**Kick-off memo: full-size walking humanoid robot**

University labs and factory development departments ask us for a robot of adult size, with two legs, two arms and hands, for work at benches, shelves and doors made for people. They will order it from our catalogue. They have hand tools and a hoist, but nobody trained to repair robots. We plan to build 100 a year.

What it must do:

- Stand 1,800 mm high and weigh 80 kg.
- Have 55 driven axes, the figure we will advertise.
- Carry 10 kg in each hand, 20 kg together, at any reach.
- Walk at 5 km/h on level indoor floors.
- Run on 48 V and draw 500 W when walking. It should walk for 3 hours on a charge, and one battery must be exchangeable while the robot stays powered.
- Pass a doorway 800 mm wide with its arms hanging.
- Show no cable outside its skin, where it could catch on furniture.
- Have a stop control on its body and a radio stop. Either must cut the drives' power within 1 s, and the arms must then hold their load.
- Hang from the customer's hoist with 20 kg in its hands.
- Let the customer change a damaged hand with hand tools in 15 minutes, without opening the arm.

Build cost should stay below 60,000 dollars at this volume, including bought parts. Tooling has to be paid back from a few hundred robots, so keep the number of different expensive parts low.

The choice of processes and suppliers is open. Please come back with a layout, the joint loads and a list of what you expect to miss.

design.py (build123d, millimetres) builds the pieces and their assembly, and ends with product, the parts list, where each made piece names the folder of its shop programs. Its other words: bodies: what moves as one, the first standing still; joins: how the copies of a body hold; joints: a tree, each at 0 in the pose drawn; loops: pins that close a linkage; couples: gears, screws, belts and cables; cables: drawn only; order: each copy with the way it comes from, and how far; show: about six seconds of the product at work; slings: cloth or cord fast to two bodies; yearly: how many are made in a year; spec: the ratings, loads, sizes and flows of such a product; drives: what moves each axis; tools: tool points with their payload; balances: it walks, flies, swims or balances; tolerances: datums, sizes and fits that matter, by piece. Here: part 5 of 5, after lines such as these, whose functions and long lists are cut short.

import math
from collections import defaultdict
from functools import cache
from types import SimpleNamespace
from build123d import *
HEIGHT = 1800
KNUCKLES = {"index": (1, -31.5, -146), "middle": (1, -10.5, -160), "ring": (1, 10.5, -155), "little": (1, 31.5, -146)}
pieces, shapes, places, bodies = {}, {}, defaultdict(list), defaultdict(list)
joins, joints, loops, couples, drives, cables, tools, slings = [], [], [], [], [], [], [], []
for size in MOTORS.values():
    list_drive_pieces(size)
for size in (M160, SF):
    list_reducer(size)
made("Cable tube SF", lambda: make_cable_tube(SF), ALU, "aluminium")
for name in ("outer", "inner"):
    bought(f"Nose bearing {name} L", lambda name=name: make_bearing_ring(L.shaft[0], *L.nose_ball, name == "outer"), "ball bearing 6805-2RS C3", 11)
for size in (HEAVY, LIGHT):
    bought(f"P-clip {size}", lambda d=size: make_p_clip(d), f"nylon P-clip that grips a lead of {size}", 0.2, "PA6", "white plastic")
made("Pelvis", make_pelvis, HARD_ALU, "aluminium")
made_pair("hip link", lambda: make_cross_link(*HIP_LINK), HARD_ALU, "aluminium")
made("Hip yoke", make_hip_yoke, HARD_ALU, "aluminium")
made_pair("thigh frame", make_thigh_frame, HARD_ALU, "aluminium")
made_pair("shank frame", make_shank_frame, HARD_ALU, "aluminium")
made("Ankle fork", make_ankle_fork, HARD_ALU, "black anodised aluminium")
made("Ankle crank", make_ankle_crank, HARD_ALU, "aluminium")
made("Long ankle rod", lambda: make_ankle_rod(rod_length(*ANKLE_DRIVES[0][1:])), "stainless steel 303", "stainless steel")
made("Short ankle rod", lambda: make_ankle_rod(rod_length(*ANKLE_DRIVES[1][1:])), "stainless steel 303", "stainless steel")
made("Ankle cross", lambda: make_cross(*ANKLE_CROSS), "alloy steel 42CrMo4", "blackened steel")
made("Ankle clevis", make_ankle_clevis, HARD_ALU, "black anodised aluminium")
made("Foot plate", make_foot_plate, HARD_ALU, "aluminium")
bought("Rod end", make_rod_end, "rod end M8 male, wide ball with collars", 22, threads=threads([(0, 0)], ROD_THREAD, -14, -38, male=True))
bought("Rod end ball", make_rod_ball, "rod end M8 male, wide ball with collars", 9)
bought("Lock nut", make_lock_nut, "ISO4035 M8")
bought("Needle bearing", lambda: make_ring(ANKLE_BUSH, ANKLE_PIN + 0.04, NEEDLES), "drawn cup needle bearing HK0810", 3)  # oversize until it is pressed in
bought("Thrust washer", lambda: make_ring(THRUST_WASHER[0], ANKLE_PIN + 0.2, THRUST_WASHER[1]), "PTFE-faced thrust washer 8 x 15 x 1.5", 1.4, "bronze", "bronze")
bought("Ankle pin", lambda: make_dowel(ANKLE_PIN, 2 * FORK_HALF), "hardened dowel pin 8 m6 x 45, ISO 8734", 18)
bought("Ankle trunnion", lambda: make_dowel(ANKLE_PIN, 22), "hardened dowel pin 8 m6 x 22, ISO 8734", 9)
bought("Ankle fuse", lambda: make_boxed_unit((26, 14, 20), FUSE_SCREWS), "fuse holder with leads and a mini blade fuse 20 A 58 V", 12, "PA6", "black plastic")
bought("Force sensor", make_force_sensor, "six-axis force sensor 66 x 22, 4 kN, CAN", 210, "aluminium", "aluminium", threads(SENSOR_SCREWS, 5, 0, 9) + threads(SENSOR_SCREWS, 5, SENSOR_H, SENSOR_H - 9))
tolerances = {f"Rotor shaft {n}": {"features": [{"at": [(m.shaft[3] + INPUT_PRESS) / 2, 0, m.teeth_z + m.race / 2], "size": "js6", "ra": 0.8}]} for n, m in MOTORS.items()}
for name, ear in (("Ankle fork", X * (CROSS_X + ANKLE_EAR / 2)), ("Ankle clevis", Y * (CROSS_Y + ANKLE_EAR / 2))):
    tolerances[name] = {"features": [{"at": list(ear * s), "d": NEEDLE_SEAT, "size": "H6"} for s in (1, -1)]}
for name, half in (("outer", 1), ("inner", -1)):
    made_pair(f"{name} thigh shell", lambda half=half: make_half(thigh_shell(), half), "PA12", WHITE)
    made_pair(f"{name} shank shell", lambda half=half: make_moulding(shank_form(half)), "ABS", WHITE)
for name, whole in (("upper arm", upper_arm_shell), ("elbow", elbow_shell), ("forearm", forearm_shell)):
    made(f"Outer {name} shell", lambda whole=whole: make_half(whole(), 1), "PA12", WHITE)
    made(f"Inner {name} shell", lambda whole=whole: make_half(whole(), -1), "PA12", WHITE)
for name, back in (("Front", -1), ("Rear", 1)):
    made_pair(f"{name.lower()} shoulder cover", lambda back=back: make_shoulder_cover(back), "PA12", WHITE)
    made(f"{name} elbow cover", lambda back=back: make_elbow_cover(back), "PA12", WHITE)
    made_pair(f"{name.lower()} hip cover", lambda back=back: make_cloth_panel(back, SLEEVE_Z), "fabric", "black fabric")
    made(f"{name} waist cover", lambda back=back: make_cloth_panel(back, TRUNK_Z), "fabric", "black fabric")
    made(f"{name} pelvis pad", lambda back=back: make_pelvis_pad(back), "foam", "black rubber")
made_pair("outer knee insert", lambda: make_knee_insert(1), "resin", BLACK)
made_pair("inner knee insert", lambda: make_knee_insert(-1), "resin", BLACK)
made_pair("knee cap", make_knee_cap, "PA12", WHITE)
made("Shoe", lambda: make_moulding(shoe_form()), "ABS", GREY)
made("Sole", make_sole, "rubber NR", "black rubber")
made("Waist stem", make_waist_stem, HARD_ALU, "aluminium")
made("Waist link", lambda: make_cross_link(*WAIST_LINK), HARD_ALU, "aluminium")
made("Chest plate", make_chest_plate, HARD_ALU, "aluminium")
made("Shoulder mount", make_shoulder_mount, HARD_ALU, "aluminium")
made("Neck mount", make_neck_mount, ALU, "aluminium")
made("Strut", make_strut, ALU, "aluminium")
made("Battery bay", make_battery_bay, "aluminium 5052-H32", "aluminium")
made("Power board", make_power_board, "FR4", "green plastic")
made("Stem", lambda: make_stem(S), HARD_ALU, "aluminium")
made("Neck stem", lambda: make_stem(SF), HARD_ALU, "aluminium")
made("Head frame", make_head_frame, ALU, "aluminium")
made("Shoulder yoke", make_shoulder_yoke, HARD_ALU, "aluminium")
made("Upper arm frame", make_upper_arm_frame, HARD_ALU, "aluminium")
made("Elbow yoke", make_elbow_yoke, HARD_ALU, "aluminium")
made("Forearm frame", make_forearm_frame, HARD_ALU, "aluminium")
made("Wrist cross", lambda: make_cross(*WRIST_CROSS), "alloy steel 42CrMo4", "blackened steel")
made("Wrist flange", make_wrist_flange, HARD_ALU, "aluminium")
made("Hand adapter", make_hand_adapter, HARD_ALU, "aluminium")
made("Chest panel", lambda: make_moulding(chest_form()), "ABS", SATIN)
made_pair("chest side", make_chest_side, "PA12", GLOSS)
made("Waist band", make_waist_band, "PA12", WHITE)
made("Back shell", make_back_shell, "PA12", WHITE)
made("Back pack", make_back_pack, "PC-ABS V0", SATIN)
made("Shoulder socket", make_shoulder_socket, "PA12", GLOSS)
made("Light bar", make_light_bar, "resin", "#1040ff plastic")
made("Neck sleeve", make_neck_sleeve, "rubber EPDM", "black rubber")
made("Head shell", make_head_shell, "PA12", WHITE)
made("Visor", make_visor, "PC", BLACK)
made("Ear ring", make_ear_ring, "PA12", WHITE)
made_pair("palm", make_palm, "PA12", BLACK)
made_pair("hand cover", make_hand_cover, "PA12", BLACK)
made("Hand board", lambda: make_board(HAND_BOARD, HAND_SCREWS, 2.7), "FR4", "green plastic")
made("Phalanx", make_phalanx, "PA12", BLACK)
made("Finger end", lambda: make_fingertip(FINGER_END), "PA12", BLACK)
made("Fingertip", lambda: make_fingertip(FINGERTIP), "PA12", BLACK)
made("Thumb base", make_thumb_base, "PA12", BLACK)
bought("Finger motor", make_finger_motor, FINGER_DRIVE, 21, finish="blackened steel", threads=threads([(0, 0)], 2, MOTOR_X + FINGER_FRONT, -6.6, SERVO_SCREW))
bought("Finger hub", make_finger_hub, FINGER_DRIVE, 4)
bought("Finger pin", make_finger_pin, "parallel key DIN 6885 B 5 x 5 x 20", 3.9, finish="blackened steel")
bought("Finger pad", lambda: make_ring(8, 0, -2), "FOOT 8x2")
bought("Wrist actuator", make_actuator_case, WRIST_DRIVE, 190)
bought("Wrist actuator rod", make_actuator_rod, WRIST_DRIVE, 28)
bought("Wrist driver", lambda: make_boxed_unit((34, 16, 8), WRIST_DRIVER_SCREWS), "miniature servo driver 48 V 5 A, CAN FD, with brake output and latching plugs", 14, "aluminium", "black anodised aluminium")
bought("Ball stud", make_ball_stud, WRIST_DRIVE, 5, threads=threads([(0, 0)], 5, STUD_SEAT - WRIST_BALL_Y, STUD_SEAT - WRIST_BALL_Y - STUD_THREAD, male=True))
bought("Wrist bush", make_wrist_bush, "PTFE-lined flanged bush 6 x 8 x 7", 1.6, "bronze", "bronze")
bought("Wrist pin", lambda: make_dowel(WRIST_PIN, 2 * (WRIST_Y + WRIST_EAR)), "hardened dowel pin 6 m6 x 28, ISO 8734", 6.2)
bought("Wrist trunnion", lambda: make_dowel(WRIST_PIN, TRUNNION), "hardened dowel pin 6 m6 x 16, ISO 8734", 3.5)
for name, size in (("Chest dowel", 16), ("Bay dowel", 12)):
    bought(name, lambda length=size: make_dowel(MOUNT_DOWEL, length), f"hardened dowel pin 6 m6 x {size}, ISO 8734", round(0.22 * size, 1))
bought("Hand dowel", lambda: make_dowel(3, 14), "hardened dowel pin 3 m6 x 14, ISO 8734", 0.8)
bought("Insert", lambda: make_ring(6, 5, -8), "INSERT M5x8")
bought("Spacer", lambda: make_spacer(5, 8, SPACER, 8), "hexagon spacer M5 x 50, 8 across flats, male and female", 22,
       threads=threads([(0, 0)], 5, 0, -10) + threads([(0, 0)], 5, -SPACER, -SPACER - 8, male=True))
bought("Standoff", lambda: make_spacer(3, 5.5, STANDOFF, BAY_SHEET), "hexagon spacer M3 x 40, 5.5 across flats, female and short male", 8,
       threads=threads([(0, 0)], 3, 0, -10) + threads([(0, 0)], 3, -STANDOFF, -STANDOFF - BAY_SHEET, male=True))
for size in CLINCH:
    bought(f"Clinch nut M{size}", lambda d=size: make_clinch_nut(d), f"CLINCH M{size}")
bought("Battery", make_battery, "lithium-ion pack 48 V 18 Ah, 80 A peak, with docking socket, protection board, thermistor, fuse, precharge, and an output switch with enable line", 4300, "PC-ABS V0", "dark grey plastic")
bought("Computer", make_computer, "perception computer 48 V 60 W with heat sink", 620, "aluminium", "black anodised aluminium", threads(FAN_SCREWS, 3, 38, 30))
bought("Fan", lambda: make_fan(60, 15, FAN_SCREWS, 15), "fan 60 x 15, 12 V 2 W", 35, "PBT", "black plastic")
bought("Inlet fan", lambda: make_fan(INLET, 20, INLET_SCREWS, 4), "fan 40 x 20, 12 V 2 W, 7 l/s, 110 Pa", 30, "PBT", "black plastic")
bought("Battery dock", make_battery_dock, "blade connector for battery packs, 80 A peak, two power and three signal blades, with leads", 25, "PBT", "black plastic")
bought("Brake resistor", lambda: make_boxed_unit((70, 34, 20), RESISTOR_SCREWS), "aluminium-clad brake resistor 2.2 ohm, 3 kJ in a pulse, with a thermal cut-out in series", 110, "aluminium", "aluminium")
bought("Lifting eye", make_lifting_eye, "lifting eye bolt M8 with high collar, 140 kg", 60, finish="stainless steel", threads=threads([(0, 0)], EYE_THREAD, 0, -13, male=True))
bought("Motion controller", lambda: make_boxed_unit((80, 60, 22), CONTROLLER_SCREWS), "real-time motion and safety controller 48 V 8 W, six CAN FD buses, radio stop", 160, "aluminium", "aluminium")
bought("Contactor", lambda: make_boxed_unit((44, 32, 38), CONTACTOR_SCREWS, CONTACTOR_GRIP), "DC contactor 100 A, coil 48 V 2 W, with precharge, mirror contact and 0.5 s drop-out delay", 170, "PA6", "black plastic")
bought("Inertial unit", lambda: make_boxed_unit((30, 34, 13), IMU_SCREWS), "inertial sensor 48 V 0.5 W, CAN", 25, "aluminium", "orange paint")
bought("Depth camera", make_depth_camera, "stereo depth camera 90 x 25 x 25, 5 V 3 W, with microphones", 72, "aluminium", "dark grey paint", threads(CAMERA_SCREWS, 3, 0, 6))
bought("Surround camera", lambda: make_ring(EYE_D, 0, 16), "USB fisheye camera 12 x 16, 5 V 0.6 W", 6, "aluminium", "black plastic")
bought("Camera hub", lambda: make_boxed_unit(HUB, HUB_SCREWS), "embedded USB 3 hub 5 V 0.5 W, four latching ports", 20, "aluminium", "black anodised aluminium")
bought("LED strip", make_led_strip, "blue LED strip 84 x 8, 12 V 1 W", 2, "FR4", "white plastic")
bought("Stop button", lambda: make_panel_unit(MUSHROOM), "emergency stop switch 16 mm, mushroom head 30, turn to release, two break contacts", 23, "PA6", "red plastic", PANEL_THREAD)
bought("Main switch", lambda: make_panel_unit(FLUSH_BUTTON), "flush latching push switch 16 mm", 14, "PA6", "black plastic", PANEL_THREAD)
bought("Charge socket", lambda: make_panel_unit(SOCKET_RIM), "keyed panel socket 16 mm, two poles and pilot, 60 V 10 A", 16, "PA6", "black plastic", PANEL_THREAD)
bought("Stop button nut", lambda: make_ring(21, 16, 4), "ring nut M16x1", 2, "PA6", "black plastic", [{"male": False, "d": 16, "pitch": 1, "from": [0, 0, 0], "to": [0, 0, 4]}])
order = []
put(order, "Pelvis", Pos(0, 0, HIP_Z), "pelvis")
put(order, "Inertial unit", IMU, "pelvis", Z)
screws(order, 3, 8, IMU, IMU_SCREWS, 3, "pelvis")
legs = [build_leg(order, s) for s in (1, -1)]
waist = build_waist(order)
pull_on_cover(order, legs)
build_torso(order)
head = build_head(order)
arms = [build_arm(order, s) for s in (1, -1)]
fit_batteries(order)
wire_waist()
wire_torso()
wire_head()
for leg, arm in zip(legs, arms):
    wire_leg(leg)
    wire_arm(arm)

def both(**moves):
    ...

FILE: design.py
def grip(angle):
    return both(**{f"{finger}_{k}": angle for finger in KNUCKLES for k in (1, 2)}, index_3=angle / 2, thumb_turn=angle / 2, thumb_1=-1.6 * angle, thumb_2=angle / 2)


def stride(side, lift):
    return {f"{side} {name}": angle * lift for name, angle in (("hip pitch", 48), ("hip roll", 2.5), ("hip yaw", 5), ("knee", 80), ("ankle pitch", -18), ("ankle roll", -6))}


show = [{"move": {**both(shoulder_pitch=40, shoulder_roll=10, arm_twist=80, elbow=45, forearm_twist=80, wrist_roll=-15, thumb_1=-60), "neck pitch": 18, "neck yaw": -20, "waist pitch": 14, "waist yaw": -18}, "seconds": 1.3},
        {"move": {**both(shoulder_roll=-4, wrist_roll=15, wrist_pitch=10), **grip(38)}, "seconds": 0.7},
        {"move": {**both(shoulder_pitch=28, elbow=80), **stride("left", 1), "neck pitch": 0, "neck yaw": 10, "waist pitch": 0, "waist yaw": 0, "waist roll": -5}, "seconds": 1},
        {"move": {**stride("left", 0), "waist roll": 0, "neck yaw": 35}, "seconds": 0.6},
        {"move": {**stride("right", 1), "waist roll": 5, "waist yaw": 14}, "seconds": 0.7},
        {"move": {**stride("right", 0), **both(shoulder_pitch=70, elbow=30, wrist_pitch=-10), "waist roll": 0, "waist yaw": 28, "neck yaw": 10}, "seconds": 0.9},
        {"move": {**grip(0), **both(shoulder_roll=10, wrist_roll=0, wrist_pitch=0)}, "seconds": 0.5},
        {"move": {**both(shoulder_pitch=0, shoulder_roll=0, arm_twist=0, elbow=0, forearm_twist=0), "waist yaw": 0, "neck yaw": 0}, "seconds": 1.1}]

def copies(piece):
    shape = shapes[piece]()
    return [at * shape for at in places[piece]]


if __name__ == "__main__":
    assembly = Compound(children=[
        *copies("Pelvis"),  # Pelvis
        *copies("Inertial unit"),  # Inertial unit
        *copies("Screw M3x8"),  # Screw M3x8
        *copies("Drive housing L"),  # Drive housing L
        *copies("Rotor bearing outer L"),  # Rotor bearing outer L
        *copies("Rotor bearing inner L"),  # Rotor bearing inner L
        *copies("Stator L"),  # Stator L
        *copies("Rotor shaft L"),  # Rotor shaft L
        *copies("Rotor L"),  # Rotor L
        *copies("End shield L"),  # End shield L
        *copies("Shaft seal L"),  # Shaft seal L
        *copies("Pin ring L"),  # Pin ring L
        *copies("Cycloid set L"),  # Cycloid set L
        *copies("Eccentric L"),  # Eccentric L
        *copies("Output flange L"),  # Output flange L
        *copies("Nose bearing outer L"),  # Nose bearing outer L
        *copies("Nose bearing inner L"),  # Nose bearing inner L
        *copies("Output bearing L"),  # Output bearing L
        *copies("Nose seal L"),  # Nose seal L
        *copies("Screw M5x35"),  # Screw M5x35
        *copies("Cable tube L"),  # Cable tube L
        *copies("Brake L"),  # Brake L
        *copies("Brake disc L"),  # Brake disc L
        *copies("Motor encoder ring L"),  # Motor encoder ring L
        *copies("Thermal pad L"),  # Thermal pad L
        *copies("Driver board L"),  # Driver board L
        *copies("Output encoder ring L"),  # Output encoder ring L
        *copies("Drive lid L"),  # Drive lid L
        *copies("Screw M2.5x25"),  # Screw M2.5x25
        *copies("P-clip 5.6"),  # P-clip 5.6
        *copies("Tapping screw 2.2x6.5"),  # Tapping screw 2.2x6.5
        *copies("Screw M5x50"),  # Screw M5x50
        *copies("Left hip link"),  # Left hip link
        *copies("Hip yoke"),  # Hip yoke
        *copies("Screw M5x25"),  # Screw M5x25
        *copies("Drive housing M"),  # Drive housing M
        *copies("Rotor bearing outer M"),  # Rotor bearing outer M
        *copies("Rotor bearing inner M"),  # Rotor bearing inner M
        *copies("Stator M"),  # Stator M
        *copies("Rotor shaft M"),  # Rotor shaft M
        *copies("Rotor M"),  # Rotor M
        *copies("End shield M"),  # End shield M
        *copies("Shaft seal M"),  # Shaft seal M
        *copies("Circular spline M"),  # Circular spline M
        *copies("Flexspline M"),  # Flexspline M
        *copies("Wave generator M"),  # Wave generator M
        *copies("Output flange M"),  # Output flange M
        *copies("Output bearing M"),  # Output bearing M
        *copies("Nose seal M"),  # Nose seal M
        *copies("Screw M4x45"),  # Screw M4x45
        *copies("Cable tube M"),  # Cable tube M
        *copies("Brake M"),  # Brake M
        *copies("Brake disc M"),  # Brake disc M
        *copies("Motor encoder ring M"),  # Motor encoder ring M
        *copies("Thermal pad M"),  # Thermal pad M
        *copies("Driver board M"),  # Driver board M
        *copies("Output encoder ring M"),  # Output encoder ring M
        *copies("Drive lid M"),  # Drive lid M
        *copies("Screw M2.5x20"),  # Screw M2.5x20
        *copies("Screw M4x55"),  # Screw M4x55
        *copies("Left thigh frame"),  # Left thigh frame
        *copies("Screw M4x16"),  # Screw M4x16
        *copies("Left shank frame"),  # Left shank frame
        *copies("Ankle fork"),  # Ankle fork
        *copies("Screw M5x45"),  # Screw M5x45
        *copies("Ankle fuse"),  # Ankle fuse
        *copies("Drive housing S"),  # Drive housing S
        *copies("Rotor bearing outer S"),  # Rotor bearing outer S
        *copies("Rotor bearing inner S"),  # Rotor bearing inner S
        *copies("Stator S"),  # Stator S
        *copies("Rotor shaft S"),  # Rotor shaft S
        *copies("Rotor S"),  # Rotor S
        *copies("End shield S"),  # End shield S
        *copies("Shaft seal S"),  # Shaft seal S
        *copies("Circular spline S"),  # Circular spline S
        *copies("Flexspline S"),  # Flexspline S
        *copies("Wave generator S"),  # Wave generator S
        *copies("Output flange S"),  # Output flange S
        *copies("Output bearing S"),  # Output bearing S
        *copies("Nose seal S"),  # Nose seal S
        *copies("Screw M3x35"),  # Screw M3x35
        *copies("Cable tube S"),  # Cable tube S
        *copies("Brake S"),  # Brake S
        *copies("Brake disc S"),  # Brake disc S
        *copies("Motor encoder ring S"),  # Motor encoder ring S
        *copies("Thermal pad S"),  # Thermal pad S
        *copies("Driver board S"),  # Driver board S
        *copies("Output encoder ring S"),  # Output encoder ring S
        *copies("Drive lid S"),  # Drive lid S
        *copies("P-clip 4"),  # P-clip 4
        *copies("Screw M3x45"),  # Screw M3x45
        *copies("Ankle crank"),  # Ankle crank
        *copies("Screw M3x12"),  # Screw M3x12
        *copies("Needle bearing"),  # Needle bearing
        *copies("Force sensor"),  # Force sensor
        *copies("Ankle clevis"),  # Ankle clevis
        *copies("Screw M5x20"),  # Screw M5x20
        *copies("Ankle cross"),  # Ankle cross
        *copies("Thrust washer"),  # Thrust washer
        *copies("Ankle trunnion"),  # Ankle trunnion
        *copies("Ankle pin"),  # Ankle pin
        *copies("Short ankle rod"),  # Short ankle rod
        *copies("Lock nut"),  # Lock nut
        *copies("Rod end"),  # Rod end
        *copies("Rod end ball"),  # Rod end ball
        *copies("Button screw M8x25"),  # Button screw M8x25
        *copies("Long ankle rod"),  # Long ankle rod
        *copies("Left inner shank shell"),  # Left inner shank shell
        *copies("Left outer shank shell"),  # Left outer shank shell
        *copies("Tapping screw 2.9x9.5"),  # Tapping screw 2.9x9.5
        *copies("Shoe"),  # Shoe
        *copies("Foot plate"),  # Foot plate
        *copies("Tapping screw 2.9x13"),  # Tapping screw 2.9x13
        *copies("Screw M5x12"),  # Screw M5x12
        *copies("Sole"),  # Sole
        *copies("Screw M5x16"),  # Screw M5x16
        *copies("Left outer thigh shell"),  # Left outer thigh shell
        *copies("Left inner thigh shell"),  # Left inner thigh shell
        *copies("Left outer knee insert"),  # Left outer knee insert
        *copies("Left inner knee insert"),  # Left inner knee insert
        *copies("Left knee cap"),  # Left knee cap
        *copies("Right hip link"),  # Right hip link
        *copies("Right thigh frame"),  # Right thigh frame
        *copies("Right shank frame"),  # Right shank frame
        *copies("Right inner shank shell"),  # Right inner shank shell
        *copies("Right outer shank shell"),  # Right outer shank shell
        *copies("Right outer thigh shell"),  # Right outer thigh shell
        *copies("Right inner thigh shell"),  # Right inner thigh shell
        *copies("Right outer knee insert"),  # Right outer knee insert
        *copies("Right inner knee insert"),  # Right inner knee insert
        *copies("Right knee cap"),  # Right knee cap
        *copies("Waist stem"),  # Waist stem
        *copies("Circular spline M160"),  # Circular spline M160
        *copies("Flexspline M160"),  # Flexspline M160
        *copies("Wave generator M160"),  # Wave generator M160
        *copies("Output flange M160"),  # Output flange M160
        *copies("Output bearing M160"),  # Output bearing M160
        *copies("Waist link"),  # Waist link
        *copies("Chest plate"),  # Chest plate
        *copies("Front pelvis pad"),  # Front pelvis pad
        *copies("Front waist cover"),  # Front waist cover
        *copies("Left front hip cover"),  # Left front hip cover
        *copies("Right front hip cover"),  # Right front hip cover
        *copies("Rear pelvis pad"),  # Rear pelvis pad
        *copies("Rear waist cover"),  # Rear waist cover
        *copies("Left rear hip cover"),  # Left rear hip cover
        *copies("Right rear hip cover"),  # Right rear hip cover
        *copies("Shoulder mount"),  # Shoulder mount
        *copies("Chest dowel"),  # Chest dowel
        *copies("Bay dowel"),  # Bay dowel
        *copies("Neck mount"),  # Neck mount
        *copies("Strut"),  # Strut
        *copies("Computer"),  # Computer
        *copies("Fan"),  # Fan
        *copies("Screw M3x20"),  # Screw M3x20
        *copies("Motion controller"),  # Motion controller
        *copies("Brake resistor"),  # Brake resistor
        *copies("Chest panel"),  # Chest panel
        *copies("Insert"),  # Insert
        *copies("Spacer"),  # Spacer
        *copies("Light bar"),  # Light bar
        *copies("LED strip"),  # LED strip
        *copies("Depth camera"),  # Depth camera
        *copies("Waist band"),  # Waist band
        *copies("Left chest side"),  # Left chest side
        *copies("Inlet fan"),  # Inlet fan
        *copies("Right chest side"),  # Right chest side
        *copies("Tapping screw 2.9x16"),  # Tapping screw 2.9x16
        *copies("Battery bay"),  # Battery bay
        *copies("Clinch nut M3"),  # Clinch nut M3
        *copies("Clinch nut M4"),  # Clinch nut M4
        *copies("Contactor"),  # Contactor
        *copies("Screw M3x6"),  # Screw M3x6
        *copies("Standoff"),  # Standoff
        *copies("Power board"),  # Power board
        *copies("Battery dock"),  # Battery dock
        *copies("Screw M3x10"),  # Screw M3x10
        *copies("Screw M4x12"),  # Screw M4x12
        *copies("Back shell"),  # Back shell
        *copies("Main switch"),  # Main switch
        *copies("Stop button nut"),  # Stop button nut
        *copies("Stop button"),  # Stop button
        *copies("Charge socket"),  # Charge socket
        *copies("Circular spline SF"),  # Circular spline SF
        *copies("Flexspline SF"),  # Flexspline SF
        *copies("Wave generator SF"),  # Wave generator SF
        *copies("Output flange SF"),  # Output flange SF
        *copies("Output bearing SF"),  # Output bearing SF
        *copies("Screw M3x25"),  # Screw M3x25
        *copies("Cable tube SF"),  # Cable tube SF
        *copies("Neck stem"),  # Neck stem
        *copies("Head frame"),  # Head frame
        *copies("Camera hub"),  # Camera hub
        *copies("Neck sleeve"),  # Neck sleeve
        *copies("Head shell"),  # Head shell
        *copies("Surround camera"),  # Surround camera
        *copies("Ear ring"),  # Ear ring
        *copies("Visor"),  # Visor
        *copies("Shoulder socket"),  # Shoulder socket
        *copies("Lifting eye"),  # Lifting eye
        *copies("Shoulder yoke"),  # Shoulder yoke
        *copies("Upper arm frame"),  # Upper arm frame
        *copies("Stem"),  # Stem
        *copies("Elbow yoke"),  # Elbow yoke
        *copies("Forearm frame"),  # Forearm frame
        *copies("Wrist driver"),  # Wrist driver
        *copies("Wrist bush"),  # Wrist bush
        *copies("Wrist flange"),  # Wrist flange
        *copies("Wrist cross"),  # Wrist cross
        *copies("Wrist trunnion"),  # Wrist trunnion
        *copies("Wrist pin"),  # Wrist pin
        *copies("Wrist actuator"),  # Wrist actuator
        *copies("Wrist actuator rod"),  # Wrist actuator rod
        *copies("Ball stud"),  # Ball stud
        *copies("Inner forearm shell"),  # Inner forearm shell
        *copies("Outer forearm shell"),  # Outer forearm shell
        *copies("Left palm"),  # Left palm
        *copies("Phalanx"),  # Phalanx
        *copies("Finger motor"),  # Finger motor
        *copies("Finger hub"),  # Finger hub
        *copies("Countersunk screw M2x6"),  # Countersunk screw M2x6
        *copies("Finger pin"),  # Finger pin
        *copies("Fingertip"),  # Fingertip
        *copies("Finger pad"),  # Finger pad
        *copies("Finger end"),  # Finger end
        *copies("Thumb base"),  # Thumb base
        *copies("Hand board"),  # Hand board
        *copies("Left hand cover"),  # Left hand cover
        *copies("Tapping screw 2.2x16"),  # Tapping screw 2.2x16
        *copies("Hand adapter"),  # Hand adapter
        *copies("Hand dowel"),  # Hand dowel
        *copies("Outer elbow shell"),  # Outer elbow shell
        *copies("Inner elbow shell"),  # Inner elbow shell
        *copies("Inner upper arm shell"),  # Inner upper arm shell
        *copies("Outer upper arm shell"),  # Outer upper arm shell
        *copies("Front elbow cover"),  # Front elbow cover
        *copies("Rear elbow cover"),  # Rear elbow cover
        *copies("Left front shoulder cover"),  # Left front shoulder cover
        *copies("Left rear shoulder cover"),  # Left rear shoulder cover
        *copies("Right palm"),  # Right palm
        *copies("Right hand cover"),  # Right hand cover
        *copies("Right front shoulder cover"),  # Right front shoulder cover
        *copies("Right rear shoulder cover"),  # Right rear shoulder cover
        *copies("Battery"),  # Battery
        *copies("Screw M4x10"),  # Screw M4x10
        *copies("Back pack"),  # Back pack
    ])

product = {"name": "Full-size humanoid robot", "yearly": 100, "pieces": pieces, "bodies": bodies, "joins": joins, "joints": joints, "loops": loops, "couples": couples,
           "drives": drives, "tools": tools, "slings": slings, "cables": cables, "order": order, "show": show, "balances": True, "tolerances": tolerances,
           "spec": {"size": [None, None, HEIGHT], "grams": 80000, "volts": 48, "watts": 500}}  # watts: walking, estimated; at half of that the two packs last 7 hours
